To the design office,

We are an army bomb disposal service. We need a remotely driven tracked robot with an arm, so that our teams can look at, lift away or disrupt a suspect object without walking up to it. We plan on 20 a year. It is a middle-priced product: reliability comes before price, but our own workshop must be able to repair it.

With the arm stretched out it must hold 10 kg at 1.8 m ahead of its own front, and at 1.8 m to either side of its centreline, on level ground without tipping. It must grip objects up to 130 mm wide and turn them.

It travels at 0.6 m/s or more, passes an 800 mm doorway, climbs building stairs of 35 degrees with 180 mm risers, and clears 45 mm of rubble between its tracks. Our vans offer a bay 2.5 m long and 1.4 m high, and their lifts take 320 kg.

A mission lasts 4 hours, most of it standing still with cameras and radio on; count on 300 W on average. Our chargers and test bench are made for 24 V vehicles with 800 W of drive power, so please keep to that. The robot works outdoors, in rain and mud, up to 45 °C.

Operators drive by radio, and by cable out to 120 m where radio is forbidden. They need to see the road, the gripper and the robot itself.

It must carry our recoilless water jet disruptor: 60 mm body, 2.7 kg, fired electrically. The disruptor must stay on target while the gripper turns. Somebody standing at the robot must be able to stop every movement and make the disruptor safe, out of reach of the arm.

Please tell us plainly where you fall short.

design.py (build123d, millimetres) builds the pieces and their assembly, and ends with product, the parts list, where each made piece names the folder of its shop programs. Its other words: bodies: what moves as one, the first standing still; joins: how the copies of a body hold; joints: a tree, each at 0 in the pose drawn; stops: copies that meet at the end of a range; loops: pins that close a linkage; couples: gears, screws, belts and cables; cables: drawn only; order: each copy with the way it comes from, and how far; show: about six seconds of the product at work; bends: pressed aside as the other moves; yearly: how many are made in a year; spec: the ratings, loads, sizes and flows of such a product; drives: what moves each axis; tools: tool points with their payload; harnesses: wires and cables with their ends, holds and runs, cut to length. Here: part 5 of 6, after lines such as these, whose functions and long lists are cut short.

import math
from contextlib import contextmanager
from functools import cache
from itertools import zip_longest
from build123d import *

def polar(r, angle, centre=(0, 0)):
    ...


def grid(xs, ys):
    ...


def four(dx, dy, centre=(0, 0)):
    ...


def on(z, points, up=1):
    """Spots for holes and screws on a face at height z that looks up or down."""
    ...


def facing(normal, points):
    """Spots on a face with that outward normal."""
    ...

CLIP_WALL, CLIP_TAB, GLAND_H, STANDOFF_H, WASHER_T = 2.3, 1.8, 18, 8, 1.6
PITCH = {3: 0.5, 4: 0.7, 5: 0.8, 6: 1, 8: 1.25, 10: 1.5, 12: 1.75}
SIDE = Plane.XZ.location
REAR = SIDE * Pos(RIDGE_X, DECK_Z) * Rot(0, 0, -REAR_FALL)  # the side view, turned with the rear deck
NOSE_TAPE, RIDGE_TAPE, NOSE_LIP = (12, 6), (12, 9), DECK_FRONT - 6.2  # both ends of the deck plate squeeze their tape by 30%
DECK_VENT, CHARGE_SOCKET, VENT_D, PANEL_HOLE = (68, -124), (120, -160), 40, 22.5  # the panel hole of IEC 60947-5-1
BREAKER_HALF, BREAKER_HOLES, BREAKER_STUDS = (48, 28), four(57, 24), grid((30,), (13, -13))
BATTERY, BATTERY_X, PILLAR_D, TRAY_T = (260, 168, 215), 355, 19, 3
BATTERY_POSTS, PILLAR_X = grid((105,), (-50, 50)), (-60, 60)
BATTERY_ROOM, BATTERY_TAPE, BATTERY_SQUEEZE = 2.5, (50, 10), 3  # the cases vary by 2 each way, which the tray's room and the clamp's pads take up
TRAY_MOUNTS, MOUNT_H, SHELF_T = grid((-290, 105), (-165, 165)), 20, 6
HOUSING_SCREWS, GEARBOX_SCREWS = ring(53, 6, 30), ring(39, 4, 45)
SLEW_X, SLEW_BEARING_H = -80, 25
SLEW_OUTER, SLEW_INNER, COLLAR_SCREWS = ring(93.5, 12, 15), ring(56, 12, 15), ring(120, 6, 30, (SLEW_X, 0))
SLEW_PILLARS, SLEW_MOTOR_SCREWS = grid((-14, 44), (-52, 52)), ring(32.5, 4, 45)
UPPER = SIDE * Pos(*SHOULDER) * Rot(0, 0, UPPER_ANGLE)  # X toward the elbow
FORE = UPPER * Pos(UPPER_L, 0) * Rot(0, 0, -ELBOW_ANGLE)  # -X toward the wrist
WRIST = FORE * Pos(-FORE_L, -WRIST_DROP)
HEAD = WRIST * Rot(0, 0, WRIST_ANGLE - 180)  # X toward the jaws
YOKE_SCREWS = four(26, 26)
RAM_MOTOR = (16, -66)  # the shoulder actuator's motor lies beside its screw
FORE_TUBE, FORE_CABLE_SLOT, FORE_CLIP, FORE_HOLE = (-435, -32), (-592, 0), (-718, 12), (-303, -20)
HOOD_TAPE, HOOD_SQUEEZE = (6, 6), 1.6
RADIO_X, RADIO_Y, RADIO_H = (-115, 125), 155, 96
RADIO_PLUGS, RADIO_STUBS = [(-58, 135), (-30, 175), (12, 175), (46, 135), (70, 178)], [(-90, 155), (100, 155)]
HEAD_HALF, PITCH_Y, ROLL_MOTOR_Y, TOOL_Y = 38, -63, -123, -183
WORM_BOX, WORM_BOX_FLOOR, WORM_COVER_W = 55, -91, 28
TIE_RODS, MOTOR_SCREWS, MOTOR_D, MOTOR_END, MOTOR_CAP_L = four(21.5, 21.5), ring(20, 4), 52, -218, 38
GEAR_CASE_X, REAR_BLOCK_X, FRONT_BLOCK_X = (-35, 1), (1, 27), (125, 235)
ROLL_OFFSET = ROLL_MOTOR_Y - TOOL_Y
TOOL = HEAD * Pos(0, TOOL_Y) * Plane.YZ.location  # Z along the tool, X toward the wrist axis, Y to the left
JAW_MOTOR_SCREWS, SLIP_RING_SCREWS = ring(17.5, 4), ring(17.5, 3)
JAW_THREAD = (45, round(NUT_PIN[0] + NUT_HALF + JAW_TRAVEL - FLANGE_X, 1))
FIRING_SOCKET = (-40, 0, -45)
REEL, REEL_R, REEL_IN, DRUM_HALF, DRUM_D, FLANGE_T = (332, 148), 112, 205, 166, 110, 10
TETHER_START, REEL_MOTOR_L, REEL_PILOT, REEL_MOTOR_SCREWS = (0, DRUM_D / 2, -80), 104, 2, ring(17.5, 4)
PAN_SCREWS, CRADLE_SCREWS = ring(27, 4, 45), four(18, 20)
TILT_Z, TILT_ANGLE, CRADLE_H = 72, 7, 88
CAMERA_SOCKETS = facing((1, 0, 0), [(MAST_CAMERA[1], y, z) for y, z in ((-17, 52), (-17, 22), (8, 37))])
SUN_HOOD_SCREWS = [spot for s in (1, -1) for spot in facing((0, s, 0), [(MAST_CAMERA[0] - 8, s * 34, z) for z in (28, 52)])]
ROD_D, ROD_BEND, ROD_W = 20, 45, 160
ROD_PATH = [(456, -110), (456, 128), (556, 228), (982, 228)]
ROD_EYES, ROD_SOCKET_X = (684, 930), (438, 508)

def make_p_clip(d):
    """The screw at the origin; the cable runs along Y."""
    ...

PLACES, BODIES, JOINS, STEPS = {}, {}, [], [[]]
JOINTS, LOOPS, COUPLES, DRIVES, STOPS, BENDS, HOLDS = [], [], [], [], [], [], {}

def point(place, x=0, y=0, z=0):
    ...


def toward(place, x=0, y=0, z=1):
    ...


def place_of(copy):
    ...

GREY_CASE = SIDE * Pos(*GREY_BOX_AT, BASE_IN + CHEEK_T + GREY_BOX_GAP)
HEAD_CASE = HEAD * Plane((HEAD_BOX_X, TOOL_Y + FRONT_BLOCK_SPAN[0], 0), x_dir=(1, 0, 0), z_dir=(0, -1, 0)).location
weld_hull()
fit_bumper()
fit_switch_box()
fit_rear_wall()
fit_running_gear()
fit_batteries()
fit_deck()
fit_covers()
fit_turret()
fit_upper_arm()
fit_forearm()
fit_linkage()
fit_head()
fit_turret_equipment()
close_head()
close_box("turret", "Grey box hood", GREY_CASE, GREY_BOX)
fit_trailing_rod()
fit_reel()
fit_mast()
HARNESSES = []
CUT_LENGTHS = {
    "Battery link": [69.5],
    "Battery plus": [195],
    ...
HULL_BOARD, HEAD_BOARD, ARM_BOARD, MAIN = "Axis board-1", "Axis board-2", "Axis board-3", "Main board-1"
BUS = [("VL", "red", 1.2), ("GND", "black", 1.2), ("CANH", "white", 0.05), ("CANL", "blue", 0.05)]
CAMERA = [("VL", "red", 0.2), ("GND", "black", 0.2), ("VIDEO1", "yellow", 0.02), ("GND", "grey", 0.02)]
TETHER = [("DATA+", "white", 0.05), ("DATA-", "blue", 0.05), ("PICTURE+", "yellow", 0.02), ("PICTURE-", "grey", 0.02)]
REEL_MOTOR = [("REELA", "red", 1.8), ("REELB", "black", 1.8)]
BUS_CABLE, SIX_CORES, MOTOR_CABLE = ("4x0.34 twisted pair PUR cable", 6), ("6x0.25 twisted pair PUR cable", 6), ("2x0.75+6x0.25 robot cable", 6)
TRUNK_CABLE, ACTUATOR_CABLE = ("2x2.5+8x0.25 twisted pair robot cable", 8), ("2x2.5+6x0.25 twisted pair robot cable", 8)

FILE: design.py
def fed(net, cores):
    """The same cores, with their supply taken from behind a fuse."""
    return [(net, *cores[0][1:]), *cores[1:]]


def trunk_cores(amps, logic="VL", back="RETURN"):
    power = [("VM", "brown 2.5 mm2", amps), ("GND", "blue 2.5 mm2", amps)]
    pairs = [(logic, "red", 1.8), ("GND", "black", 1.8), *BUS[2:], ("VIDEO2>VIDEO", "yellow", 0.02), CAMERA[3], ("ARMED", "orange", 0.2), (back, "violet", 0.2)]
    return power + [(net, f"{colour} 0.25 mm2", a) for net, colour, a in pairs]


def motor_cores(k, mm2, amps, brake=True):
    """In the order of an axis board's motor plug; an empty pin is None."""
    brakes = [(f"VB{k}", "pink 0.25 mm2", 0.4), (f"BRAKE{k}", "grey 0.25 mm2", 0.4)] if brake else [None, None]
    sensor = [(net, f"{colour} 0.25 mm2", 0.03) for net, colour in (("+5V", "brown"), ("GND", "white"), (f"ENC{k}A", "green"), (f"ENC{k}B", "yellow"))]
    return [(f"M{k}A", f"red {mm2} mm2", amps), (f"M{k}B", f"black {mm2} mm2", amps), *brakes, *sensor]


def led(frame, *points):
    return [point(frame, *p) for p in points]


def plug(board, ref, **words):
    return {"board": board, "ref": ref, "keyed": "coding pins and a printed sleeve", "fitted_in_place": True, **words}


def end(copy, by, spot, out, **words):
    """An end on a bought unit, in the unit's coordinates."""
    place = place_of(copy) * facing(out, [spot])[0]
    return {"on": copy, "by": by, "at": point(place), "out": toward(place), "row": toward(place, 1, 0, 0), **words}


def lug(copy, spot, out, **words):
    return end(copy, "ring M6", spot, out, row=toward(place_of(copy)), **words)


def breakout(name, spot, along):
    HOLDS[name] = {"at": list(spot), "along": list(along)}
    return name


def past(hold, by=25):
    """Where a conduit ends, close beside a hold."""
    spot, along = HOLDS[hold]["at"], HOLDS[hold]["along"]
    return breakout(f"{hold} conduit", [round(p + by * v, 3) for p, v in zip(spot, along)], along)


def round_plug(number, socket, pins=4):
    return end(f"Round plug-{number}", f"M12 {pins}", (0, 0, 36), (0, 0, 1), drawn=f"Round plug-{number}", on=socket, keyed="coloured ring", fitted_in_place=True)


def harness(name, after, ends, runs, covers=(), **contents):
    """Runs are names of ends and holds with points between them; each free length comes from CUT_LENGTHS."""
    lengths = iter(CUT_LENGTHS.get(name, ()))
    holds = {stop: HOLDS[stop] for run in runs for stop in run if isinstance(stop, str) and stop in HOLDS}
    runs = [[item for stop in run[:-1] for item in ((stop, next(lengths, 0)) if isinstance(stop, str) else (list(stop),))] + run[-1:] for run in runs]
    runs = [{"via": run, "cover": cover} if cover else run for run, cover in zip_longest(runs, covers)]
    HARNESSES.append({"name": name, **({"after": after} if after else {}), "ends": ends, "holds": holds, "runs": runs, **contents})


def cable(name, after, kind, cores, start, *way, conduit=None, **words):
    """A conduit is given by its bore and the two holds between which it lies."""
    cores = [[core[0], str(pin), str(pin), *core[1:]] for pin, core in enumerate(cores, 1) if core]
    stops = ["a", *way[:-1], "b"]
    runs, covers = [stops], ()
    if conduit:
        first, last = [stops.index(hold) for hold in conduit[1:]]
        runs, covers = [stops[:first + 1], stops[first:last + 1], stops[last:]], (None, f"conduit {conduit[0]}")
    harness(name, after, {"a": start, "b": way[-1]}, runs, covers,
            cables=[{"kind": kind[0], "d": kind[1], "from": "a", "to": "b", **({"cores": cores} if cores else {"amps": 0.1}), **words}])

def strap(name, after, net, size, start, *way):
    harness(name, after, {"a": start, "b": way[-1]}, [["a", *way[:-1], "b"]], wires=[[net, "a.1", "b.1", f"16 mm2 flex {size}", 45]])


def wire_hull():
    aft, fore, left, right, down = (1, 0, 0), (-1, 0, 0), (0, -1, 0), (0, 1, 0), (0, 0, -1)
    controller, breaker, contactor = "Traction controller-1", "Circuit breaker-1", "Contactor-1"
    plus, minus = [(*post, BATTERY[2] + 6) for post in BATTERY_POSTS]
    line, load = [lug(breaker, (*stud, 36), (1, 0, 0)) for stud in BREAKER_STUDS]
    empty, after = "Track-2", "@battery clamp"  # what lies beside the batteries is laid before them
    strap("Battery link", after, "12V", "black", lug("Battery-1", minus, right), lug("Battery-2", plus, left))
    strap("Battery plus", after, "BATTERY", "red", lug("Battery-1", plus, aft), (515, -140, 275), (512, -110, 228), line)
    strap("Battery minus", empty, "GND", "black", lug("Battery-2", minus, aft, after=after), (522, 160, 265), (505, 196, 175), "minus 2", "minus 1", (220, 196, 165),
          (185, 140, 230), (135, 85, 210), (85, 50, 112), "tray minus", (-60, 20, 110), (-100, -55, 135), lug(controller, (52, 30, 42), aft))
    strap("Breaker link", empty, "VBAT", "red", load, (515, -140, 168), (492, -196, 150), "plus 2", "plus 1", (225, -196, 145), (190, -150, 160), (170, -105, 215),
          (125, -110, 200), (112, -135, 125), "tray plus", lug(contactor, (15, 0, 64), aft))
    strap("Contactor link", after, "TRACTION", "red", lug(contactor, (-15, 0, 64), fore), lug(controller, (52, -30, 42), aft))
    fork = breakout("tray fork", (-35, 10, 160), left)
    harness("Main supply", after, {"board": plug(MAIN, "J1"), "minus": lug(controller, (52, 30, 43.5), right), "coil": end(contactor, "lead", (0, 27, 45), right)},
            [["board", (-28, 60, 165), fork], [fork, (-90, -25, 160), "minus"], [fork, "coil"]],
            wires=[["COIL", "board.1", "coil.1", "0.75 mm2 grey", 0.25], ["STOPPED", "board.2", "coil.2", "0.75 mm2 orange", 0.25],
                   *[["GND", f"board.{pin}", "minus.1", "2.5 mm2 flex black", 8.2] for pin in (3, 4)]])
    for k, (hand, s, y) in enumerate((("Left", 1, -30), ("Right", -1, 30)), 1):
        cable(f"{hand} track motor", after, ("3x6+6x0.25 motor cable", 13), [(f"M{k}C", "blue 6 mm2", 20), *motor_cores(k, 6, 20)],
              end(controller, "ferrule", (-70, y, 21), fore, pitch=6), (-395, -70 + 1.5 * y, 180), (-330, -s * 38, 250), end(f"Traction motor-{k}", "lead", (282, 0, -110), fore, pitch=3))
    cable("Traction bus", after, BUS_CABLE, fed("VTRACKS", BUS), plug(MAIN, "J4"), (-10, 125, 185), (-110, 50, 160), end(controller, "Micro-Fit 2x2", (25, 60, 18), right))
    cable("Hull trunk", after, TRUNK_CABLE, trunk_cores(12, "VTRUNK>VL", "GND>RETURN"), plug(MAIN, "J3"), (-65, 132, 180), (-150, 98, 180), plug(HULL_BOARD, "J1"))
    sockets = (("Camera", 160, SIX_CORES, fed("VCAMERA", BUS) + CAMERA[2:]), ("Pan", 135, BUS_CABLE, fed("VPAN", BUS)), ("Tether", 110, SIX_CORES, TETHER + REEL_MOTOR))
    for k, (name, y, kind, cores) in enumerate(sockets):
        cable(f"{name} socket", after, kind, cores, plug(MAIN, f"J{5 + k}"), (5 + 16 * k, 150, 215), (45 + 16 * k, 150, 305 - 15 * k), (143, y - 15, 295 - 15 * k),
              end(f"Panel socket-{k + 1}", "solder", (0, 0, -14), down, pitch=2))
    cable("Slew motor", "@deck", MOTOR_CABLE, motor_cores(1, 0.75, 4.2), plug(HULL_BOARD, "J3"), (-205, 125, 180), (-90, 70, 195), (-30, 20, 135), end("Slew motor-1", "lead", (-29, 0, -195), fore))
    front, rear = breakout("front fork", (180, -80, 314), (0.3, -0.9, 0.2)), breakout("rear fork", (538, -150, 215), (0.1, 0.9, 0.4))
    runs = [["board", (45, 90, 215), (85, 75, 245), (108, 45, 180), (128, 10, 180), "bulkhead", (134, -20, 290), front],
            [front, (197, -135, 318), (205, -180, 304), (211, -220, 302), (228, -242, 292), "switch"],
            [front, (225, -115, 318), (330, -95, 315), (365, -135, 312), (320, -162, 312), "charger"],
            [front, (192, -140, 280), (205, -190, 205), "panel 1", "panel 2", (505, -198, 185), rear],
            [rear, "breakers"], [rear, (538, -70, 243), (538, -20, 245), "stop"], [rear, (535, -90, 252), "key"]]
    harness("Panel", empty,
            {"board": plug(MAIN, "J2"), "switch": end("Power switch-1", "solder", (0, 0, -16), down), "charger": end("Charging socket-1", "XT30", (0, 0, -18), down),
             "breakers": end(breaker, "spade 6.3", (BREAKER_HALF[0], 0, 20), (1, 0, 0), pitch=12),
             "stop": end("Stop button-1", "ferrule", (0, -11, -21), (0, -1, 0), pitch=6), "key": end("Arming switch-1", "ferrule", (0, -11, -21), (0, -1, 0), pitch=6)},
            runs, ["braid"] * len(runs),
            wires=[["DRIVES", "breakers.1", "board.1", "2.5 mm2 flex red", 12], ["CHARGE", "breakers.2", "charger.1", "1.5 mm2 white", 8],
                   ["GND", "board.2", "charger.2", "1.5 mm2 black", 8], ["FUSED", "breakers.3", "switch.1", "0.75 mm2 brown", 4.3],
                   ["VL", "board.3", "switch.2", "0.75 mm2 orange", 4.3], ["VL", "board.4", "stop.1", "0.75 mm2 yellow", 0.5],
                   ["STOPPED", "board.5", "stop.2", "0.75 mm2 violet", 0.5], ["KEY", "board.6", "key.1", "AWG22 grey", 0.2], ["ARMED", "board.7", "key.2", "AWG22 blue", 0.2]])


def wire_turret():
    after, radio = ARM_BOARD, "Radio-1"
    # The trunk is plugged in and clipped to the tray through the deck plate's window before the front cover goes on; the turret's pieces are threaded over its bare upper end.
    cable("Slew trunk", "@deck", TRUNK_CABLE, trunk_cores(12), plug(HULL_BOARD, "J2"), (-230, 70, 190), (-195, 40, 165), (-200, 15, 112), "tray trunk",
          (-295, 4, 115), (-307, -3, 160), (-260, -8, 198), (-160, -8, 215), (-100, -3, 260), (SLEW_X, 0, 320), "hub", (-35, -20, 490),
          "rear web", breakout("trunk conduit", (125, -46, 460), (1, 0, -0.2)), *[(*polar(62, angle, (170, -108)), 455 - angle / 9) for angle in (80, 40, 0, -40, -80)], "box trunk",
          *led(GREY_CASE, (45, -24, 80)), plug(ARM_BOARD, "J1", after=after), conduit=(23, "trunk conduit", "box trunk"))
    cable("Shoulder actuator", after, ACTUATOR_CABLE, motor_cores(2, 2.5, 12), plug(ARM_BOARD, "J4"), *led(GREY_CASE, (45, 26, 78)), "box shoulder",
          *[(*polar(56, angle, (170, -113)), 508 - angle / 9) for angle in (-80, -40, 0, 40, 80)], breakout("ram conduit", (150, -57, 500), (-1, 0.15, 0.1)), end("Shoulder actuator-1", "lead", (-70, 27, 27), (-1, 0, 0.25)),
          conduit=(23, "box shoulder", "ram conduit"))
    cable("Drive camera", after, BUS_CABLE, fed("VAUX", CAMERA), plug(ARM_BOARD, "J7"), *led(GREY_CASE, (25, -48, 86), (-70, -50, 66)), "box camera",
          end("Drive camera-1", "lead", (-4, 0, 37), (-1, 0, 0)))
    cable("Radio", "Short aerial-1", SIX_CORES, [*fed("VPORT", BUS), CAMERA[2], ("VIDEO2", "green", 0.02)], plug(ARM_BOARD, "J6"), *led(GREY_CASE, (72, -42, 68)), "box radio",
          (135, -140, 438), (118, -50, 431), "shelf", (118, 65, 431), (175, 112, 435), (255, 122, 490), (320, 122, 530), (255, 127, 565), (150, 130, 565), (85, 135, 632),
          round_plug(7, radio, 8))
    cable("Command aerial", "Short aerial-1", ("coax", 5), [], round_plug(8, radio), (105, 178, 625), (170, 180, 545), (265, 182, 535), (322, 170, 495), (290, 152, 445),
          end("Whip aerial-1", "lead", (12, 0, 16), (1, 0, 0)))
    cable("Video aerial", "Short aerial-1", ("coax", 5), [], round_plug(4, radio), (-85, 118, 632), (-125, 102, 560), (-140, 103, 470), end("Short aerial-1", "lead", (0, -12, 16), (0, -1, 0)))
    cable("Radio bridge", "Short aerial-1", ("4x0.25 PUR cable", 5), CAMERA, round_plug(5, radio), (-9, 175, 630), round_plug(6, radio))


def wire_arm():
    def round_shoulder(s):
        return led(SIDE, (-345, 470, s * 42), (-425, 505, s * 42), (-462, 590, s * 42), (-420, 655, s * 48), (-365, 690, s * 52))

    cable("Elbow actuator", ARM_BOARD, ACTUATOR_CABLE, motor_cores(1, 2.5, 10), plug(ARM_BOARD, "J3"), *led(GREY_CASE, (-74, 17, 74)), "box elbow", (-205, -48, 495), "left web",
          *round_shoulder(1), "left doubler", *led(UPPER, (220, 0, 50)), end("Elbow actuator-1", "lead", (200, -54, 27), (-0.8, 0.3, 0.5)))
    cable("Arm trunk", ARM_BOARD, TRUNK_CABLE, trunk_cores(9), plug(ARM_BOARD, "J2"), *led(GREY_CASE, (-75, -26, 74)), "box arm", (-182, -30, 470), (-215, 30, 472), "right web",
          *round_shoulder(-1), "right doubler", *led(UPPER, (250, -5, -50), (380, -62, -48)), "upper 1", *led(UPPER, (557, -58, -34), (637, -50, -20)), "upper 2",
          *led(UPPER, (712, -42, -20), (790, -30, -20), (823, 0, -20), (793, 30, -20), (745, 34, -18)), "fore 1", "fore 2", "fore 3",
          *led(FORE, (-550, 8, -32), (*FORE_CABLE_SLOT, -53), (-640, 0, -66)), "fore side", *led(WRIST, (70, 0, -90), (0, 0, -110)), *led(HEAD, (30, -60, -70)), "gusset",
          past("gusset"), *led(HEAD, (38, -190, -56), (5, -270, -52), (-5, -330, -22)), past("head trunk"), "head trunk", *led(HEAD_CASE, (-50, -18, 80)), plug(HEAD_BOARD, "J1"),
          conduit=(10, "gusset conduit", "head trunk conduit"))


def wire_head():
    after = HEAD_BOARD
    for name, ref, k, y, face, gland_y, w in (("pitch", "J5", 3, PITCH_Y, -WORM_BOX, -340, -100), ("roll", "J4", 2, ROLL_MOTOR_Y, GEAR_CASE_X[0], -318, -70)):
        cable(f"Wrist {name} motor", after, MOTOR_CABLE, motor_cores(k, 0.75, 4.6 if name == "pitch" else 2.5), plug(HEAD_BOARD, ref),
              *led(HEAD_CASE, (49 * k - 145, 10, 72)), f"head {name}", *led(HEAD, (-5, gland_y, -42), (-55, -250, -65), (-70, -165, w), (-150, y - 15, w), (-215, y, -65)),
              end(f"{name.title()} motor-1", "lead", (0, -19, MOTOR_END - face - 11), (0, -1, 0), pitch=1))
    jaws = motor_cores(1, 0.75, 1.8, False)
    cable("Jaw feed", after, MOTOR_CABLE, jaws, plug(HEAD_BOARD, "J3"), "head jaws", *led(HEAD, (-50, -312, 0), (-128, -245, 0)), end("Slip ring-1", "lead", (0, 0, 34), (0, 0, 1), pitch=1.5))
    coil = led(TOOL, (0, 0, 38), *[(*polar(11, 90 * k), 48 + 5 * k) for k in range(12)])  # drawn out, the plug stands 35 mm out of the spindle
    harness("Jaw motor", "Slip ring rotor-1", {"a": end("Slip ring rotor-1", "lead", (0, 0, -24), (0, 0, -1), pitch=1.3), "b": end("Jaw motor-1", "JST PH 6", (0, 0, -122), (0, 0, -1), fitted_in_place=True)},
            [["a", *coil, "b"]], ["twisted"], wires=[[net, f"a.{pin}", f"b.{pin}", f"AWG26 {colour.split()[0]}", amps] for pin, (net, colour, amps) in enumerate(filter(None, jaws), 1)])
    harness("Head camera", after, {"a": plug(HEAD_BOARD, "J7"), "b": end("Head camera-1", "lead", (-10, 0, -36), (0, 0, -1))}, [["a", "b"]],
            wires=[[net, f"a.{pin}", f"b.{pin}", f"AWG24 {colour}", amps] for pin, (net, colour, amps) in enumerate(fed("VAUX", CAMERA), 1)])
    cable("Lamp", after, ("2x0.5 PUR cable", 6), [("VAUX", "brown", 0.9), ("LAMP", "blue", 0.9)], plug(HEAD_BOARD, "J8"), *led(HEAD_CASE, (22, -4, 86), (-50, 14, 68)), "head lamp",
          *led(HEAD, (15, -318, 50), (25, -345, 100), (100, -335, 98)), end("Lamp-1", "M8 3", (-4, 0, 39), (-1, 0, 0)))
    cable("Accessory lead", after, BUS_CABLE, fed("VPORT", BUS), plug(HEAD_BOARD, "J6"), *led(HEAD_CASE, (-10, -8, 80)), "head accessory", (-1000, -27, 630), (-1045, -27, 615), (-1058, -27, 555),
          end("Accessory plug-1", "M12 4", (0, 0, 36), (0, 0, 1), drawn="Accessory plug-1", fitted_in_place=True))
    feed, output = [end("Firing unit-1", "lead", (-18, y, 22), (-1, 0, 0.5), pitch=1.6) for y in (-12, 13)]
    pins = ((5, "CANH", "white", 0.05), (6, "CANL", "blue", 0.05), (9, "ARMED", "orange", 0.2), (10, "RETURN", "violet", 0.2))
    harness("Firing unit", after, {"a": plug(HEAD_BOARD, "J2"), "b": feed}, [["a", *led(HEAD_CASE, (-55, -16, 66), (-30, -10, 44), (30, -12, 42)), "b"]], ["twisted"],
            wires=[[net, f"a.{pin}", f"b.{k}", f"AWG24 {colour}", amps] for k, (pin, net, colour, amps) in enumerate(pins, 1)])
    cable("Firing lead", after, ("2x0.5 screened PUR cable", 5), [("FIRE+", "brown", 0.1), ("FIRE-", "blue", 0.1)], output, *led(HEAD_CASE, (30, 12, 43), (-60, 6, 42)), "head firing",
          *led(HEAD, (25, -292, 25), (-5, -295, 75), (-35, -305, 125)), end("Disruptor-1", "M8 3", FIRING_SOCKET, (-1, 0, 0), keyed="coded insert", fitted_in_place=True))


def wire_mast():
    def base(angle, down=0):
        return end("Pan base-1", "lead", (*polar(33, angle), 8), (*polar(1, angle), -down))

    camera, thin = "Mast camera-1", ("4x0.25 robot cable", 4.5)
    green = ("4x0.75 twisted pair robot cable, green", 8)
    bus, video = fed("VCAMERA", BUS), fed("VCAMERA", CAMERA)
    cable("Camera feed", None, ("6x0.25 twisted pair robot cable, green", 8), fed("VCAMERA", BUS) + CAMERA[2:], round_plug(1, "Panel socket-1", 8), (200, 310, 335), (290, 262, 365),
          "camera foot", "cheek camera", base(170), colour="green")
    cable("Pan and tilt unit", None, BUS_CABLE, fed("VPAN", BUS), round_plug(2, "Panel socket-2", 8), (230, 298, 328), (320, 255, 362), "pan foot", (500, 270, 440), (534, 322, 545), base(110))
    cable("Mast camera", None, green, bus, base(25, 0.3), (650, 280, 500), (740, 265, 462), (815, 250, 520), (822, 235, 628), (745, 226, 765), round_plug(9, camera), colour="green")
    cable("Zoom", None, thin, bus, round_plug(11, camera), (724, 252, 722), (766, 250, 615), (727, 250, 540), (650, 250, 545), base(8, 0.15))
    cable("Video lead", None, thin, video, round_plug(10, camera), (712, 230, 712), (748, 230, 615), (715, 232, 540), (645, 238, 545), base(-6, 0.3))
    cable("Video transmitter", None, thin, video, base(-35), (635, 120, 580), (650, 0, 570), (630, -170, 585), end("Video transmitter-1", "lead", (17, 0, 24), (1, 0, 0)))
    cable("Reel lead", None, SIX_CORES, TETHER + REEL_MOTOR, round_plug(3, "Panel socket-3", 8), (255, 288, 320), (360, 250, 350), "cheek tether", (555, 240, 420), (530, 250, 482),
          *led(REAR, (*REEL, -215)), end("Slip ring rotor-2", "lead", (0, 0, -24), (0, 0, -1), pitch=1.5))
    line, power = [end("Slip ring-2", "lead", (0, y, 34), (0, 0, 1), pitch=1.5) for y in (5, -5)]
    cable("Tether start", "Tether-1", BUS_CABLE, TETHER, line, end("Tether-1", "solder", TETHER_START, (0, -1, 0), pitch=1.5))
    slack = led(REAR * Pos(*REEL), *[(*polar(30, 90 * k - 90), 17 * k - 85) for k in range(7)])  # it reaches out of the drum's open end
    harness("Reel motor", "@right reel end", {"a": power, "b": end("Reel motor-1", "JST XH 2", (0, 0, -REEL_MOTOR_L), (0, 0, -1))}, [["a", *slack, "b"]], ["twisted"],
            wires=[[net, f"a.{pin}", f"b.{pin}", f"AWG24 {colour}", amps] for pin, (net, colour, amps) in enumerate(REEL_MOTOR, 1)])


wire_hull()
wire_turret()
wire_arm()
wire_head()
wire_mast()
TETHER_END = [["hull", point(REAR, x, y, ROD_W), toward(REAR, 1, 0, 0)] for x, y in
              [(REEL[0], REEL[1] + 100), *[(x, ROD_PATH[-1][1] + ROD_D / 2 + 16) for x in (*ROD_EYES, ROD_PATH[-1][0])]]]


# ---------------------------------------------------------------- materials, finishes and bought units
AL5052, AL6061, AL7075 = "aluminium 5052-H32", "aluminium 6061-T6", "aluminium 7075-T6"
S235, S355, C45, CRMO = "mild steel S235", "structural steel S355", "steel C45", "alloy steel 42CrMo4"  # the last is bought quenched and tempered
STAINLESS, BRONZE, POM = "stainless steel 304", "phosphor bronze", "acetal (POM)"
FOAM = "foam"  # closed-cell EPDM
YELLOW, WHITE, GREY = "#e3a012 paint", "#dcdcd8 paint", "#9da3a8 paint"
BLACK, OLIVE, PALE = "black anodised", "#4a4a44 anodised", "#8f8f89 anodised"
TRACTION_UNIT = "planetary bevel gear motor, brushless 24 V 400 W, 36:1, 83 rpm, 39 N m, hollow output 30, with spring brake 4 N m and encoder"
SLEW_UNIT = "planetary gear motor 81 mm, 24 V 100 W, 550:1, 5.5 rpm, 75 N m, with spring brake 0.4 N m and absolute encoder"
SLEW_BEARING = "crossed roller slewing bearing 90 x 210 x 25, tapped inner ring, sealed, static 76.8 kN"
SHOULDER_UNIT = "ball screw linear actuator 24 V 300 W, 28:1, lead 5, 20000 N, 9 mm/s, stroke 220, motor alongside, with spring brake, potentiometer, limit switches and wiper"
ELBOW_UNIT = "ball screw linear actuator 24 V 200 W, 22:1, lead 5, 13000 N, 11.4 mm/s, stroke 295, with spring brake, potentiometer, limit switches and wiper"
PITCH_UNIT = "planetary gear motor 52 mm, 24 V 90 W, 33:1, 90 rpm, 7.5 N m, with spring brake 0.2 N m and multiturn absolute encoder (SSI)"
ROLL_UNIT = "planetary gear motor 52 mm, 24 V 40 W, 490:1, 6 rpm, 25 N m, with spring brake 0.2 N m and multiturn absolute encoder (SSI)"
JAW_UNIT = "planetary gear motor 42 mm, 24 V 35 W, 66:1, 85 rpm, 2.7 N m, with multiturn absolute encoder (SSI)"
REEL_UNIT = "planetary gear motor 42 mm, 24 V 35 W, 18:1, 167 rpm, 1.6 N m"
DISRUPTOR_UNIT = "recoilless water jet disruptor with rear counter jet, 60 mm body, electrically fired, M8 socket"
PAN_TILT_UNIT = "pan and tilt unit, two self-locking worm gear motors 24 V 10 W, 3 N m, with absolute encoders and CAN driver, IP66"
VIDEO_UNIT = "video transmitter 1.2 GHz 24 V 5 W with radome aerial, M10 stud"
NEEDLE_BEARING = "axial needle bearing AXK 0821 with two washers AS 0821, 8 x 21 x 4, greased"
SLIP_RING = "capsule slip ring 22 mm, 6 ways, 3 A, with flange"


def thread(d, pitch, start, end, male=True):
    return {"male": male, "d": d, "pitch": pitch, "from": list(start), "to": list(end)}


def tappings(spots, m, depth, pitch=None):
    return [thread(m, pitch or PITCH[m], point(spot), point(spot, z=-depth), False) for spot in spots]


def made(folder, material, finish, **words):
    return {"folder": folder, "material": material, "finish": finish, **words}


def race(name, grams):
    return {"bought": name, "material": "bearing steel 100Cr6", "finish": "ground steel", "grams": grams}


def foam_tape(section, grams):
    return {"bought": "self-adhesive closed-cell EPDM foam tape {} x {}".format(*section), "material": FOAM, "finish": "black rubber", "grams": grams}


def copies(piece, shape):
    return [place * shape for place in PLACES[piece]]


PIECES = {
    "P-clip 8": {"bought": "rubber-lined steel P-clip for 8 mm cable, screw M5", "material": "zinc steel", "finish": "black rubber", "grams": 6},
    "P-clip 6": {"bought": "rubber-lined steel P-clip for 6 mm cable, screw M5", "material": "zinc steel", "finish": "black rubber", "grams": 5},
    "Cable gland M16": {"bought": "cable gland M16 x 1.5, cable 4.5 to 10 mm, nickel-plated brass, IP68", "material": "brass", "finish": "nickel", "grams": 22, "threads": [thread(16, 1.5, (0, 0, 0), (0, 0, -8))]},
    "Cable gland M12": {"bought": "cable gland M12 x 1.5, cable 3 to 6.5 mm, nylon, IP68", "material": "PA6", "finish": "black plastic", "grams": 4, "threads": [thread(12, 1.5, (0, 0, 0), (0, 0, -8))]},
    "Conduit gland M25": {"bought": "conduit gland M25 x 1.5 for corrugated conduit 23, with seal and grip for an 8 mm cable, nickel-plated brass, IP68", "material": "brass", "finish": "nickel", "grams": 110, "threads": [thread(25, 1.5, (0, 0, 0), (0, 0, -8))]},
    "Nut M5": {"bought": "ISO4032 M5"},
    "Nut M6": {"bought": "ISO4032 M6"},
    "Nut M10": {"bought": "ISO4032 M10"},
    "Nut M12": {"bought": "ISO7040 M12"},
    "Washer M6": {"bought": "ISO7089 M6"},
    "Standoff": {"bought": "hexagon standoff M3 x 8, male and female", "material": "brass", "finish": "nickel", "grams": 1.6, "threads": [thread(3, 0.5, (0, 0, 0), (0, 0, -4)), *tappings(on(STANDOFF_H, [(0, 0)]), 3, 6)]},
    "Shim 20": {"bought": "shim ring DIN 988 20 x 28 x 1", "material": "steel", "finish": "steel", "grams": 2.4},
    "Belly": made("belly", AL5052, YELLOW),
    "Left hull side": made("left_hull_side", AL5052, YELLOW),
    "Right hull side": made("right_hull_side", AL5052, YELLOW),
    "Bulkhead": made("bulkhead", AL5052, YELLOW),
    "Front ledge": made("front_ledge", AL6061, YELLOW),
    "Rear ledge": made("rear_ledge", AL6061, YELLOW),
    "Cross bar": made("cross_bar", AL6061, YELLOW),
    "Deck plate": made("deck_plate", AL6061, "aluminium"),
    "Front cover": made("front_cover", AL5052, YELLOW),
    "Rear cover": made("rear_cover", AL5052, YELLOW),
    "Belly hatch": made("belly_hatch", AL5052, YELLOW),
    "Hatch gasket": made("hatch_gasket", FOAM, "black rubber"),
    "Switch gasket": made("switch_gasket", FOAM, "black rubber"),
    "Front gasket": made("front_gasket", FOAM, "black rubber"),
    "Rear gasket": made("rear_gasket", FOAM, "black rubber"),
    "Nose seal": foam_tape(NOSE_TAPE, 5),
    "Ridge seal": foam_tape(RIDGE_TAPE, 7),
    "Spacer ring": {"bought": "spacer ring 6.4 x 12 x 2", "material": "stainless steel", "finish": "stainless steel", "grams": 1.3},
    "Clinch nut M6": {"bought": "CLINCH M6"},
    "Vent": {"bought": "battery vent M40 x 1.5, 10 cm2, with splash and flame arresting gauze, IP54", "material": "PA6", "finish": "#34363c plastic", "grams": 18, "threads": [thread(VENT_D, 1.5, (0, 0, 0), (0, 0, -12))]},
    "Switch box": made("switch_box", AL6061, YELLOW),
    "Switch panel": made("switch_panel", AL5052, BLACK),
    "Power switch": {"bought": "sealed toggle switch 24 V 6 A, 12 mm bush, IP67", "material": "brass", "finish": "chrome", "grams": 20, "threads": [thread(12, 0.75, (0, 0, 0), (0, 0, -16))]},
    "Stop button": {"bought": "emergency stop button 22 mm, one piece, twist release, 1 NC, 24 V 3 A, IP67", "material": "PA6", "finish": "#c0281e plastic", "grams": 40, "threads": [thread(22, 1, (0, 0, 0), (0, 0, -26))]},
    "Arming switch": {"bought": "key switch 22 mm, 1 NO, key comes out only when off, 24 V 3 A, IP67", "material": "zinc", "finish": "chrome", "grams": 55, "threads": [thread(22, 1, (0, 0, 0), (0, 0, -26))]},
    "Charging socket": {"bought": "charging socket 2 poles, 24 V 16 A, 22 mm, with cap, IP67", "material": "brass", "finish": "nickel", "grams": 45, "threads": [thread(22, 1, (0, 0, 0), (0, 0, -18))]},
    "Panel socket": {"bought": "M12 panel socket, 8 poles, M16 x 1.5 body, IP67", "material": "brass", "finish": "nickel", "grams": 20, "threads": [thread(16, 1.5, (0, 0, 0), (0, 0, -14)), *tappings(on(4, [(0, 0)]), 12, 9, 1)]},
    "Panel nut M12": {"bought": "panel nut M12 x 0.75", "material": "brass", "finish": "nickel", "grams": 2, "threads": [thread(12, 0.75, (0, 0, 0), (0, 0, 2.5), False)]},
    "Panel nut M22": {"bought": "panel nut M22 x 1", "material": "brass", "finish": "nickel", "grams": 5, "threads": [thread(22, 1, (0, 0, 0), (0, 0, 3), False)]},
    "Panel nut M40": {"bought": "panel nut M40 x 1.5", "material": "PA6", "finish": "black plastic", "grams": 4, "threads": [thread(VENT_D, 1.5, (0, 0, 0), (0, 0, 5), False)]},
    "Battery": {"bought": "sealed lead-acid battery 12 V 75 Ah, 260 x 168 x 215, M6 terminals", "material": "ABS case", "finish": "dark grey plastic", "grams": 24000},
    "Battery tray": made("battery_tray", AL5052, YELLOW),
    "Battery pillar": made("battery_pillar", AL6061, "aluminium"),
    "Battery clamp": made("battery_clamp", AL5052, "aluminium"),
    "Battery pad": foam_tape(BATTERY_TAPE, 11),
    "Rubber mount": {"bought": "vibration mount 20 x 20, M6 female both ends", "material": "steel and NR", "finish": "black rubber", "grams": 17, "threads": tappings(on(MOUNT_H, [(0, 0)]) + on(0, [(0, 0)], -1), 6, 8)},
    "Electronics tray": made("electronics_tray", AL5052, "aluminium"),
    "Traction controller": {"bought": "dual brushless motor controller 24 V, 2 x 60 A, CAN, with field weakening, precharge, encoder inputs and brake outputs", "material": "aluminium", "finish": "#24458c paint", "grams": 900},
    "Contactor": {"bought": "sealed contactor 150 A, coil 24 V 0.25 A", "material": "PA6", "finish": "black plastic", "grams": 400},
    "Circuit breaker": {"bought": "battery panel, IP66: circuit breaker and isolator 100 A, 48 V, M6 studs, with push-to-reset breakers of 15, 10 and 6 A on its load bar", "material": "PA6", "finish": "black plastic", "grams": 380},
    "Axis board": made("axis_board", "FR4", "green"),
    "Main board": made("main_board", "FR4", "green"),
    "Track": {"bought": "endless corded rubber track belt, 100 wide, 60 mm pitch, 42 links", "material": "rubber", "finish": "#55565a rubber", "grams": 4200},
    "Sprocket": made("sprocket", AL6061, WHITE),
    "Road wheel": made("road_wheel", POM, "#dcdad2 plastic"),
    "Bogie wheel": made("bogie_wheel", POM, "#dcdad2 plastic"),
    "Tolerance ring": {"bought": "corrugated tolerance ring AN 47 x 14, for a bore of 49", "material": "stainless steel", "finish": "stainless steel", "grams": 7},
    "Idler": made("idler", AL6061, WHITE),
    "Drive housing": made("drive_housing", AL6061, BLACK),
    "Drive shaft": made("drive_shaft", CRMO, "zinc steel"),
    "Traction motor": {"bought": TRACTION_UNIT, "material": "steel and aluminium", "finish": "black paint", "grams": 9200, "threads": tappings(on(0, GEARBOX_SCREWS), 6, 14)},
    "Traction motor output": {"bought": TRACTION_UNIT, "material": "steel", "finish": "steel", "grams": 550},
    "Shaft seal": {"bought": "radial shaft seal DIN 3760 AS 40 x 62 x 7 NBR", "material": "rubber NBR", "finish": "black rubber", "grams": 20},
    "Circlip 30": {"bought": "shaft circlip DIN 471 30 x 1.5, groove 28.6 x 1.6", "material": "spring steel", "finish": "blackened steel", "grams": 3.3, "flexible": True},
    "Key 8x7x50": {"bought": "parallel key DIN6885 A 8 x 7 x 50, steel C45", "material": "steel C45", "finish": "steel", "grams": 21},
    "Sprocket cap": made("sprocket_cap", C45, "blackened steel"),
    "Wheel cap": made("wheel_cap", C45, "blackened steel"),
    "Wheel spacer": made("wheel_spacer", AL6061, "aluminium"),
    "Idler spacer": made("idler_spacer", AL6061, "aluminium"),
    "Road wheel axle": made("road_wheel_axle", CRMO, "zinc steel"),
    "Idler axle": made("idler_axle", C45, "blackened steel"),
    "Tensioner rail": made("tensioner_rail", AL6061, YELLOW),
    "Tensioner slide": made("tensioner_slide", AL7075, BLACK),
    "Jack block": made("jack_block", S355, "blackened steel"),
    "Bogie post": made("bogie_post", AL6061, YELLOW),
    "Post cap": made("post_cap", AL5052, YELLOW),
    "Track skid": made("track_skid", POM, "#dcdad2 plastic"),
    "Skid sleeve": made("skid_sleeve", STAINLESS, "stainless steel"),
    "Post washer": made("post_washer", S355, "blackened steel"),
    "Outer bogie beam": made("outer_bogie_beam", AL7075, YELLOW),
    "Inner bogie beam": made("inner_bogie_beam", AL7075, YELLOW),
    "Bogie axle": made("bogie_axle", C45, "zinc steel"),
    "Bogie pivot": made("bogie_pivot", C45, YELLOW),
    "Bogie bush": made("bogie_bush", BRONZE, "bronze"),
    "Large washer M10": {"bought": "large washer ISO 7093 M10, 10.5 x 30 x 2.5", "material": "steel", "finish": "blackened steel", "grams": 12},
    "Slew bearing outer ring": {"bought": SLEW_BEARING, "material": "bearing steel", "finish": "blackened steel", "grams": 3041},
    "Slew bearing inner ring": {"bought": SLEW_BEARING, "material": "bearing steel", "finish": "ground steel", "grams": 1859, "threads": tappings(on(SLEW_BEARING_H, SLEW_INNER), 8, SLEW_BEARING_H)},
    "Slew gear": made("slew_gear", CRMO, "steel"),
    "Slew pinion": made("slew_pinion", CRMO, "steel"),
    "Slew stop": made("slew_stop", AL6061, "aluminium"),
    "Slew pinion cap": made("slew_pinion_cap", C45, "zinc steel"),
    "Slew motor plate": made("slew_motor_plate", AL6061, "aluminium"),
    "Slew motor pillar": made("slew_motor_pillar", AL6061, "aluminium"),
    "Slew motor": {"bought": SLEW_UNIT, "material": "steel", "finish": "black paint", "grams": 4300, "threads": tappings(on(0, SLEW_MOTOR_SCREWS), 6, 12)},
    "Slew motor shaft": {"bought": SLEW_UNIT, "material": "steel", "finish": "steel", "grams": 190, "threads": tappings(on(42.5, [(0, 0)]), 6, 15)},
    "Turret hub": made("turret_hub", AL7075, BLACK),
    "Hub lid": made("hub_lid", AL6061, BLACK),
    "Turret plate": made("turret_plate", AL7075, BLACK),
    "Foot rail": made("foot_rail", AL6061, BLACK),
    "Cross web": made("cross_web", AL6061, BLACK),
    "Left base cheek": made("left_base_cheek", AL7075, BLACK),
    "Right base cheek": made("right_base_cheek", AL7075, BLACK),
    "Base doubler": made("base_doubler", AL7075, BLACK),
    "Left upper arm cheek": made("left_upper_arm_cheek", AL7075, BLACK),
    "Right upper arm cheek": made("right_upper_arm_cheek", AL7075, BLACK),
    "Upper arm doubler": made("upper_arm_doubler", AL7075, BLACK),
    "Lower rib": made("lower_rib", AL7075, BLACK),
    "Upper rib": made("upper_rib", AL7075, BLACK),
    "Upper arm cover": made("upper_arm_cover", AL5052, BLACK),
    "Left forearm cheek": made("left_forearm_cheek", AL7075, BLACK),
    "Right forearm cheek": made("right_forearm_cheek", AL7075, BLACK),
    "Forearm cover": made("forearm_cover", AL5052, BLACK),
    "Forearm floor": made("forearm_floor", AL5052, BLACK),
    "Upper arm cross tube": made("upper_arm_cross_tube", AL6061, BLACK),
    "Forearm cross tube": made("forearm_cross_tube", AL6061, BLACK),
    "Shoulder hub": made("shoulder_hub", AL7075, BLACK),
    "Elbow hub": made("elbow_hub", AL7075, BLACK),
    "Pivot ring": made("pivot_ring", AL7075, BLACK),
    "Shoulder cone spacer": made("shoulder_cone_spacer", C45, "steel"),
    "Elbow cone spacer": made("elbow_cone_spacer", C45, "steel"),
    "Shim 25": {"bought": "bearing shim 25 x 32 x 0.5", "material": "steel", "finish": "steel", "grams": 1.2},
    "Base boss": made("base_boss", C45, "blackened steel"),
    "Short boss": made("short_boss", AL7075, BLACK),
    "Forearm boss": made("forearm_boss", AL7075, BLACK),
    "Felt seal": made("felt_seal", "felt", "grey felt"),
    "Shoulder pin": made("shoulder_pin", CRMO, "blackened steel"),
    "Elbow pin": made("elbow_pin", CRMO, "blackened steel"),
    "Base pin": made("base_pin", CRMO, "blackened steel"),
    "Upper arm pin": made("upper_arm_pin", CRMO, "blackened steel"),
    "Forearm pin": made("forearm_pin", CRMO, "blackened steel"),
    "Shoulder knee pin": made("shoulder_knee_pin", CRMO, "zinc steel"),
    "Pin cap": made("pin_cap", C45, "blackened steel"),
    "Trunnion pin": made("trunnion_pin", CRMO, "blackened steel"),
    "Trunnion yoke": made("trunnion_yoke", AL7075, BLACK),
    "Shoulder rocker": made("shoulder_rocker", CRMO, "blackened steel"),
    "Rocker hub": made("rocker_hub", C45, "blackened steel"),
    "Shoulder link": made("shoulder_link", CRMO, "blackened steel"),
    "Eye spacer": made("eye_spacer", POM, "black plastic"),
    "Bush 20x10": {"bought": "wrapped composite bush 20 x 23 x 10", "material": "mild steel strip with sintered bronze and PTFE lining", "finish": "tin-plated steel", "grams": 8},
    "Bush 20x25": {"bought": "wrapped composite bush 20 x 23 x 25", "material": "mild steel strip with sintered bronze and PTFE lining", "finish": "tin-plated steel", "grams": 19},
    "Circlip 20": {"bought": "shaft circlip DIN 471 20 x 1.2, groove 19 x 1.3", "material": "spring steel", "finish": "blackened steel", "grams": 1.3, "flexible": True},
    "Grease nipple": {"bought": "grease nipple DIN 71412 A M6", "material": "steel", "finish": "zinc steel", "grams": 3, "threads": [thread(6, 1, (0, 0, 0), (0, 0, -5.5))]},
    "Long grease nipple": {"bought": "grease nipple M6, long body of 20", "material": "steel", "finish": "zinc steel", "grams": 8, "threads": [thread(6, 1, (0, 0, 0), (0, 0, -5.5))]},
    "Shoulder actuator": {"bought": SHOULDER_UNIT, "material": "aluminium and steel", "finish": "black paint", "grams": 2300, "threads": tappings(facing((1, 0, 0), [(-18, y, z) for y, z in YOKE_SCREWS]), 8, 18) + [thread(40, 1.5, (-150, 0, 0), (-160, 0, 0))]},
    "Shoulder actuator gearbox": {"bought": SHOULDER_UNIT, "material": "steel", "finish": "#9a9ca0 paint", "grams": 1900, "threads": [thread(40, 1.5, (-150, 0, 0), (-164, 0, 0), False), thread(40, 1.5, (-288, 0, 0), (-298, 0, 0))]},
    "Shoulder actuator motor": {"bought": SHOULDER_UNIT, "material": "steel", "finish": "black paint", "grams": 2500, "threads": [thread(40, 1.5, (-288, 0, 0), (-302, 0, 0), False), thread(40, 1.5, (-150, *RAM_MOTOR), (-140, *RAM_MOTOR))]},
    "Shoulder actuator brake": {"bought": SHOULDER_UNIT, "material": "steel", "finish": "black paint", "grams": 500, "threads": [thread(40, 1.5, (-150, *RAM_MOTOR), (-136, *RAM_MOTOR), False)]},
    "Shoulder actuator rod": {"bought": SHOULDER_UNIT, "material": "stainless steel", "finish": "chrome", "grams": 850, "threads": [thread(20, 1.5, (-20, 0, 0), (-50, 0, 0), False)]},
    "Rod eye": {"bought": "rod eye M20 x 1.5, bore 23, 50 wide", "material": "steel", "finish": "blackened steel", "grams": 360, "threads": [thread(20, 1.5, (-20, 0, 0), (-46, 0, 0))]},
    "Elbow actuator": {"bought": ELBOW_UNIT, "material": "aluminium and steel", "finish": "#55575a paint", "grams": 4700},
    "Elbow actuator rod": {"bought": ELBOW_UNIT, "material": "stainless steel", "finish": "chrome", "grams": 1050},
    "Grey box base": made("grey_box_base", AL6061, GREY),
    "Grey box aft end": made("grey_box_aft_end", AL6061, GREY),
    "Grey box fore end": made("grey_box_fore_end", AL6061, GREY),
    "Grey box hood": made("grey_box_hood", AL5052, GREY),
    "Grey box seal": foam_tape(HOOD_TAPE, 5),
    "Box spacer": made("box_spacer", AL6061, "aluminium"),
    "Camera arm": made("camera_arm", AL6061, BLACK),
    "Drive camera": {"bought": "colour bullet camera 24 V 3 W, IP67, with lead", "material": "aluminium", "finish": "#4b4f58 paint", "grams": 420, "threads": tappings(on(0, grid((6, 22), (0,)), -1), 4, 8)},
    "Lens glass": {"bought": "toughened glass window 66 x 3", "material": "glass", "finish": "clear", "grams": 25},
    "Radio": {"bought": "command and video radio unit 24 V 12 W, 458 MHz and 1.2 GHz, CAN, IP67", "material": "aluminium", "finish": "black paint", "grams": 2100, "threads": tappings(on(RADIO_H + 6, RADIO_PLUGS + RADIO_STUBS), 12, 9, 1)},
    "Round plug": {"bought": "M12 cable plug, metal shell, IP67", "material": "zinc", "finish": "nickel", "grams": 30, "threads": [thread(12, 1, (0, 0, 0), (0, 0, -8))]},
    "Short stub aerial": {"bought": "stub aerial 100 mm, M12 base", "material": "ABS", "finish": "#33343a plastic", "grams": 60, "threads": [thread(12, 1, (0, 0, 0), (0, 0, -8))]},
    "Long stub aerial": {"bought": "stub aerial 138 mm, M12 base", "material": "ABS", "finish": "#33343a plastic", "grams": 75, "threads": [thread(12, 1, (0, 0, 0), (0, 0, -8))]},
    "Whip aerial": {"bought": "whip aerial 458 MHz, 560 mm, on a swivel post with M10 stud", "material": "stainless steel", "finish": "black paint", "grams": 190, "threads": [thread(10, 1.5, (0, 0, 0), (0, 0, -11))]},
    "Short aerial": {"bought": "whip aerial 1.2 GHz, 160 mm, on a swivel post with M10 stud", "material": "stainless steel", "finish": "black paint", "grams": 150, "threads": [thread(10, 1.5, (0, 0, 0), (0, 0, -11))]},
    "Left wrist plate": made("left_wrist_plate", AL7075, OLIVE),
    "Right wrist plate": made("right_wrist_plate", AL7075, OLIVE),
    "Wrist shaft": made("wrist_shaft", CRMO, "steel"),
    "Worm wheel": {"bought": "throated worm wheel, module 2.5, 36 teeth, single start, centres 63, CuSn12Ni, bore 30 with keyway", "material": BRONZE, "finish": "bronze", "grams": 1230},
    "Worm": made("worm", CRMO, "steel"),
    "Worm housing": made("worm_housing", AL7075, OLIVE, threads=tappings(facing((-1, 0, 0), [(-WORM_BOX, PITCH_Y + y, w) for y, w in TIE_RODS]), 5, 11)),
    "Worm cover": made("worm_cover", AL7075, OLIVE),
    "Seal sleeve": made("seal_sleeve", STAINLESS, "stainless steel"),
    "Wrist seal": {"bought": "radial shaft seal G 35 x 42 x 4 NBR", "material": "rubber NBR", "finish": "black rubber", "grams": 3},
    "Worm end cap": made("worm_end_cap", AL6061, BLACK),
    "Motor cap": made("motor_cap", AL6061, "aluminium"),
    "Left gusset": made("left_gusset", AL7075, PALE),
    "Right gusset": made("right_gusset", AL7075, PALE),
    "Key 8x7x40": {"bought": "parallel key DIN6885 A 8 x 7 x 40, steel C45", "material": "steel C45", "finish": "steel", "grams": 17},
    "Key 6x6x14": {"bought": "parallel key DIN6885 A 6 x 6 x 14, steel C45", "material": "steel C45", "finish": "steel", "grams": 4},
    "Shim 30": {"bought": "shim ring 30 x 35 x 1", "material": "steel", "finish": "steel", "grams": 2},
    "Shim 35": {"bought": "bearing shim 35 x 41.8 x 0.5", "material": "steel", "finish": "steel", "grams": 1.6},
    "Circlip 25": {"bought": "shaft circlip DIN 471 25 x 1.2, groove 23.9 x 1.3", "material": "spring steel", "finish": "blackened steel", "grams": 1.9, "flexible": True},
    "Pitch motor": {"bought": PITCH_UNIT, "material": "steel", "finish": "black paint", "grams": 1420},
    "Pitch motor shaft": {"bought": PITCH_UNIT, "material": "steel", "finish": "steel", "grams": 50},
    "Roll motor": {"bought": ROLL_UNIT, "material": "steel", "finish": "black paint", "grams": 1550, "threads": tappings(on(0, MOTOR_SCREWS), 5, 10)},
    "Roll motor shaft": {"bought": ROLL_UNIT, "material": "steel", "finish": "steel", "grams": 60, "threads": tappings(on(33.5, [(0, 0)]), 4, 10)},
    "Tie rod M5x208": {"bought": "ROD M5x208", "finish": "stainless steel"},
    "Tie rod M5x225": {"bought": "ROD M5x225", "finish": "stainless steel"},
    "Guard rod": {"bought": "ROD M6x192", "finish": "blackened steel"},
    "Roll gear case": made("roll_gear_case", AL6061, BLACK, threads=tappings(on(GEAR_CASE_X[0], [(ROLL_OFFSET + x, y) for x, y in TIE_RODS], -1), 5, 7)),
    "Rear bearing block": made("rear_bearing_block", AL6061, BLACK),
    "Front bearing block": made("front_bearing_block", AL6061, BLACK),
    "Roll tube": made("roll_tube", AL6061, BLACK),
    "Roll spindle": made("roll_spindle", AL7075, BLACK),
    "Roll gear": made("roll_gear", CRMO, "steel"),
    "Roll pinion": made("roll_pinion", CRMO, "steel"),
    "Roll pinion cap": made("roll_pinion_cap", C45, "zinc steel"),
    "Slip ring": {"bought": SLIP_RING, "material": "PA6", "finish": "black plastic", "grams": 30},
    "Slip ring rotor": {"bought": SLIP_RING, "material": "PA6", "finish": "black plastic", "grams": 10},
    "Palm": made("palm", AL7075, BLACK),
    "Jaw motor": {"bought": JAW_UNIT, "material": "steel", "finish": "nickel", "grams": 620, "threads": tappings(on(0, JAW_MOTOR_SCREWS), 4, 8)},
    "Jaw motor shaft": {"bought": JAW_UNIT, "material": "steel", "finish": "steel", "grams": 15},
    "Thrust bearing housing washer": {"bought": "axial ball bearing 12 x 26 x 9, greased", "material": "bearing steel", "finish": "ground steel", "grams": 8},
    "Thrust bearing shaft washer": {"bought": "axial ball bearing 12 x 26 x 9, greased", "material": "bearing steel", "finish": "ground steel", "grams": 14},
    "Needle bearing housing washer": race(NEEDLE_BEARING, 2),
    "Needle bearing shaft washer": race(NEEDLE_BEARING, 4),
    "Jaw screw": made("jaw_screw", CRMO, "steel", threads=[thread(12, PITCH[12], *[(0, 0, z) for z in JAW_THREAD])]),
    "Jaw screw stop": made("jaw_screw_stop", STAINLESS, "stainless steel"),
    "Jaw nut": made("jaw_nut", BRONZE, "bronze", threads=[thread(12, PITCH[12], (-12, 0, 0), (12, 0, 0), False)]),
    "Jaw": made("jaw", AL7075, PALE),
    "Jaw pad": made("jaw_pad", "rubber NR", "black rubber"),
    "Jaw link": made("jaw_link", STAINLESS, "stainless steel"),
    "Palm plate": made("palm_plate", AL7075, PALE),
    "Jaw pivot": made("jaw_pivot", STAINLESS, "stainless steel"),
    "Jaw bush": made("jaw_bush", BRONZE, "bronze"),
    "Link pin": {"bought": "ISO2338 6x28"},
    "Guard post": made("guard_post", AL6061, BLACK),
    "Disruptor saddle": made("disruptor_saddle", AL6061, BLACK),
    "Disruptor clamp": made("disruptor_clamp", AL6061, BLACK),
    "Disruptor": {"bought": DISRUPTOR_UNIT, "material": "aluminium and steel", "finish": "#2c3038 paint", "grams": 2000},
    "Disruptor nozzle": {"bought": DISRUPTOR_UNIT, "material": "aluminium and steel", "finish": "#a9aaa8 paint", "grams": 700},
    "Head box base": made("head_box_base", AL6061, BLACK),
    "Head box front end": made("head_box_front_end", AL6061, BLACK),
    "Head box rear end": made("head_box_rear_end", AL6061, BLACK),
    "Head box hood": made("head_box_hood", AL5052, "#7c7b76 paint"),
    "Head box seal": foam_tape(HOOD_TAPE, 4),

    "Head camera": {"bought": "colour eyeball camera 24 V 3 W, sealed lens of 100 x 75 degrees in a locking ball, with lead", "material": "aluminium", "finish": "black paint", "grams": 120, "threads": tappings(on(0, four(17, 17)), 4, 9)},
    "Firing unit": {"bought": "disruptor firing unit 24 V 4 W, one channel, isolated CAN, separate arm and fire commands, output shorted while safe", "material": "aluminium", "finish": "black paint", "grams": 90},
    "Lamp": {"bought": "halogen spot lamp 24 V 20 W, IP65, with lead", "material": "aluminium", "finish": "black paint", "grams": 260, "threads": tappings(on(0, grid((6, 22), (0,)), -1), 4, 8)},
    "Accessory plug": {"bought": "M12 cable plug, plastic shell, IP67", "material": "PA6", "finish": "black plastic", "grams": 18},
    "Tool rail": made("tool_rail", AL6061, BLACK),
    "Tool socket": made("tool_socket", POM, "black plastic"),
    "Tool handle": made("tool_handle", "beech", "#d9984e paint"),
    "Clamp knob": {"bought": "star knob 32 with stud M8 x 27", "material": "PA6 and steel", "finish": "black plastic", "grams": 25, "threads": [thread(8, 1.25, (0, 0, 27), (0, 0, 0))]},
    "Reel foot": made("reel_foot", AL6061, BLACK),
    "Left reel cheek": made("left_reel_cheek", AL6061, BLACK),
    "Right reel cheek": made("right_reel_cheek", AL6061, BLACK),
    "Reel drum": made("reel_drum", AL6061, BLACK),
    "Reel flange": made("reel_flange", AL6061, BLACK),
    "Reel motor flange": made("reel_motor_flange", AL6061, BLACK),
    "Reel stub": made("reel_stub", STAINLESS, "stainless steel"),
    "Reel thrust washer": {"bought": "polymer thrust washer 24 x 42 x 2", "material": POM, "finish": "black plastic", "grams": 2},
    "Reel motor": {"bought": REEL_UNIT, "material": "steel", "finish": "nickel", "grams": 540, "threads": tappings(on(0, REEL_MOTOR_SCREWS), 4, 8)},
    "Reel motor shaft": {"bought": REEL_UNIT, "material": "steel", "finish": "steel", "grams": 45},
    "Tether": {"bought": "control tether cable 5 mm, 150 m, wound on the drum", "material": "PUR and copper", "finish": "#2a2b2f plastic", "grams": 5200},
    "Aerial bracket": made("aerial_bracket", AL6061, BLACK),
    "Video transmitter": {"bought": VIDEO_UNIT, "material": "aluminium", "finish": "black paint", "grams": 140, "threads": [thread(10, 1.5, (0, 0, 0), (0, 0, -14))]},
    "Video aerial": {"bought": VIDEO_UNIT, "material": "ASA", "finish": "white plastic", "grams": 110},
    "Mast clamp": made("mast_clamp", AL6061, BLACK),
    "Mast": made("mast", AL6061, BLACK),
    "Pan base": {"bought": PAN_TILT_UNIT, "material": "aluminium", "finish": "#77787b paint", "grams": 350, "threads": tappings(on(0, PAN_SCREWS, -1), 5, 10)},
    "Pan housing": {"bought": PAN_TILT_UNIT, "material": "aluminium", "finish": "#a4a7ac paint", "grams": 1700},
    "Tilt cradle": {"bought": PAN_TILT_UNIT, "material": "aluminium", "finish": "#a4a7ac paint", "grams": 220, "threads": tappings(on(CRADLE_H, CRADLE_SCREWS), 5, 5)},
    "Mast camera": {"bought": "colour zoom camera with spot lamp, 24 V 26 W, CAN, IP66", "material": "aluminium", "finish": "#4a4e56 paint", "grams": 1300, "threads": tappings(CAMERA_SOCKETS, 12, 9, 1) + tappings([spot * Pos(0, 0, -2) for spot in SUN_HOOD_SCREWS], 4, 8)},
    "Sun hood": made("sun_hood", AL5052, "white paint"),
    "Bumper hoop": made("bumper_hoop", S235, "#33363d paint"),
    "Bumper arm": made("bumper_arm", S235, "#33363d paint"),
    "Bumper foot": made("bumper_foot", S235, "#33363d paint"),
    "Rod socket": made("rod_socket", AL6061, BLACK),
    "Trailing rod": made("trailing_rod", S355, "black paint"),
    "Tube plug": {"bought": "ribbed tube plug for tube 20 x 2", "material": "LDPE", "finish": "black plastic", "grams": 2},
    "Tether eye": {"bought": "eye bolt M6 x 30 with collar, eye 16", "material": "steel", "finish": "black paint", "grams": 28, "threads": [thread(6, 1, (0, 0, 0), (0, 0, -30))]},
    "P-clip 5": {"bought": "rubber-lined steel P-clip for 5 mm cable, screw M5", "material": "zinc steel", "finish": "black rubber", "grams": 5},
    "Drum grommet": {"bought": "push-in sealing grommet for a 12 mm hole and a 6 mm cable", "material": "EPDM rubber", "finish": "black rubber", "grams": 1},
    "Nut M8": {"bought": "ISO7040 M8"},
    "Bearing 6005 inner ring": race("sealed ball bearing 6005-2RS, 25 x 47 x 12", 28),
    "Bearing 6005 outer ring": race("sealed ball bearing 6005-2RS, 25 x 47 x 12", 52),
    "Bearing 6204 inner ring": race("sealed ball bearing 6204-2RS, 20 x 47 x 14", 35),
    "Bearing 6204 outer ring": race("sealed ball bearing 6204-2RS, 20 x 47 x 14", 70),
    "Bearing 6206 inner ring": race("sealed ball bearing 6206-2RS, 30 x 62 x 16", 70),
    "Bearing 6206 outer ring": race("sealed ball bearing 6206-2RS, 30 x 62 x 16", 130),
    "Bearing 6810 inner ring": race("sealed ball bearing 6810-2RS, 50 x 65 x 7", 22),
    "Bearing 6810 outer ring": race("sealed ball bearing 6810-2RS, 50 x 65 x 7", 30),
    "Bearing 6906 inner ring": race("sealed ball bearing 6906-2RS, 30 x 47 x 9", 18),
    "Bearing 6906 outer ring": race("sealed ball bearing 6906-2RS, 30 x 47 x 9", 30),
    "Bearing 32004 inner ring": race("tapered roller bearing 32004 X, 20 x 42 x 15", 30),
    "Bearing 32004 outer ring": race("tapered roller bearing 32004 X, 20 x 42 x 15", 65),
    "Bearing 32005 inner ring": race("tapered roller bearing 32005 X, 25 x 47 x 15", 37),
    "Bearing 32005 outer ring": race("tapered roller bearing 32005 X, 25 x 47 x 15", 74),
    "Button screw M3x6, thread lock": {"bought": "ISO7380 M3x6", "finish": "stainless steel"},
    "Button screw M4x8, thread lock": {"bought": "ISO7380 M4x8", "finish": "stainless steel"},
    "Button screw M4x10, thread lock": {"bought": "ISO7380 M4x10", "finish": "stainless steel"},
    "Button screw M4x12, thread lock": {"bought": "ISO7380 M4x12", "finish": "stainless steel"},
    "Button screw M4x16, thread lock": {"bought": "ISO7380 M4x16", "finish": "stainless steel"},
    "Button screw M5x8, thread lock": {"bought": "ISO7380 M5x8", "finish": "stainless steel"},
    "Button screw M5x10, thread lock": {"bought": "ISO7380 M5x10", "finish": "stainless steel"},
    "Button screw M5x12, thread lock": {"bought": "ISO7380 M5x12", "finish": "stainless steel"},
    "Button screw M5x16, thread lock": {"bought": "ISO7380 M5x16", "finish": "stainless steel"},
    "Button screw M6x12, thread lock": {"bought": "ISO7380 M6x12", "finish": "stainless steel"},
    "Button screw M6x16, thread lock": {"bought": "ISO7380 M6x16", "finish": "stainless steel"},
    "Button screw M8x16, thread lock": {"bought": "ISO7380 M8x16", "finish": "stainless steel"},
    "Button screw M8x20, thread lock": {"bought": "ISO7380 M8x20", "finish": "stainless steel"},
    "Button screw M10x25, thread lock": {"bought": "ISO7380 M10x25", "finish": "stainless steel"},
    "Cap screw M4x16, thread lock": {"bought": "ISO4762 M4x16", "finish": "stainless steel"},
    "Cap screw M4x40, thread lock": {"bought": "ISO4762 M4x40", "finish": "stainless steel"},
    "Cap screw M5x45, thread lock": {"bought": "ISO4762 M5x45", "finish": "stainless steel"},
    "Cap screw M6x20, thread lock": {"bought": "ISO4762 M6x20", "finish": "stainless steel"},
    "Cap screw M6x25, thread lock": {"bought": "ISO4762 M6x25", "finish": "stainless steel"},
    "Cap screw M6x30, thread lock": {"bought": "ISO4762 M6x30", "finish": "stainless steel"},
    "Cap screw M6x35, thread lock": {"bought": "ISO4762 M6x35", "finish": "stainless steel"},
    "Cap screw M6x40, thread lock": {"bought": "ISO4762 M6x40", "finish": "stainless steel"},
    "Cap screw M6x80, thread lock": {"bought": "ISO4762 M6x80", "finish": "stainless steel"},
    "Cap screw M8x20, thread lock": {"bought": "ISO4762 M8x20", "finish": "stainless steel"},
    "Cap screw M8x25, thread lock": {"bought": "ISO4762 M8x25", "finish": "stainless steel"},
    "Cap screw M8x30, thread lock": {"bought": "ISO4762 M8x30", "finish": "stainless steel"},
    "Cap screw M8x40, thread lock": {"bought": "ISO4762 M8x40", "finish": "stainless steel"},
    "Cap screw M8x50, thread lock": {"bought": "ISO4762 M8x50", "finish": "stainless steel"},
    "Cap screw M8x60, thread lock": {"bought": "ISO4762 M8x60", "finish": "stainless steel"},
    "Cap screw M8x80, thread lock": {"bought": "ISO4762 M8x80", "finish": "stainless steel"},
    "Countersunk screw M4x12, thread lock": {"bought": "ISO10642 M4x12", "finish": "stainless steel"},
    "Countersunk screw M4x16, thread lock": {"bought": "ISO10642 M4x16", "finish": "stainless steel"},
    "Countersunk screw M5x16, thread lock": {"bought": "ISO10642 M5x16", "finish": "stainless steel"},
    "Countersunk screw M6x16, thread lock": {"bought": "ISO10642 M6x16", "finish": "stainless steel"},
    "Countersunk screw M6x20, thread lock": {"bought": "ISO10642 M6x20", "finish": "stainless steel"},
    "Countersunk screw M6x25, thread lock": {"bought": "ISO10642 M6x25", "finish": "stainless steel"},
    "Countersunk screw M8x20, thread lock": {"bought": "ISO10642 M8x20", "finish": "stainless steel"},
    "Countersunk screw M10x25, thread lock": {"bought": "ISO10642 M10x25", "finish": "stainless steel"},
    "Hexagon bolt M10x80": {"bought": "ISO4017 M10x80", "finish": "stainless steel"},
    "Hexagon bolt M12x140": {"bought": "ISO4017 M12x140", "finish": "stainless steel"},
    "Set screw M5x8, thread lock": {"bought": "ISO4026 M5x8", "finish": "stainless steel"},
}

if __name__ == "__main__":
    assembly = Compound(children=[
        *copies("P-clip 8", make_p_clip(8)),  # P-clip 8
        *copies("P-clip 6", make_p_clip(6)),  # P-clip 6
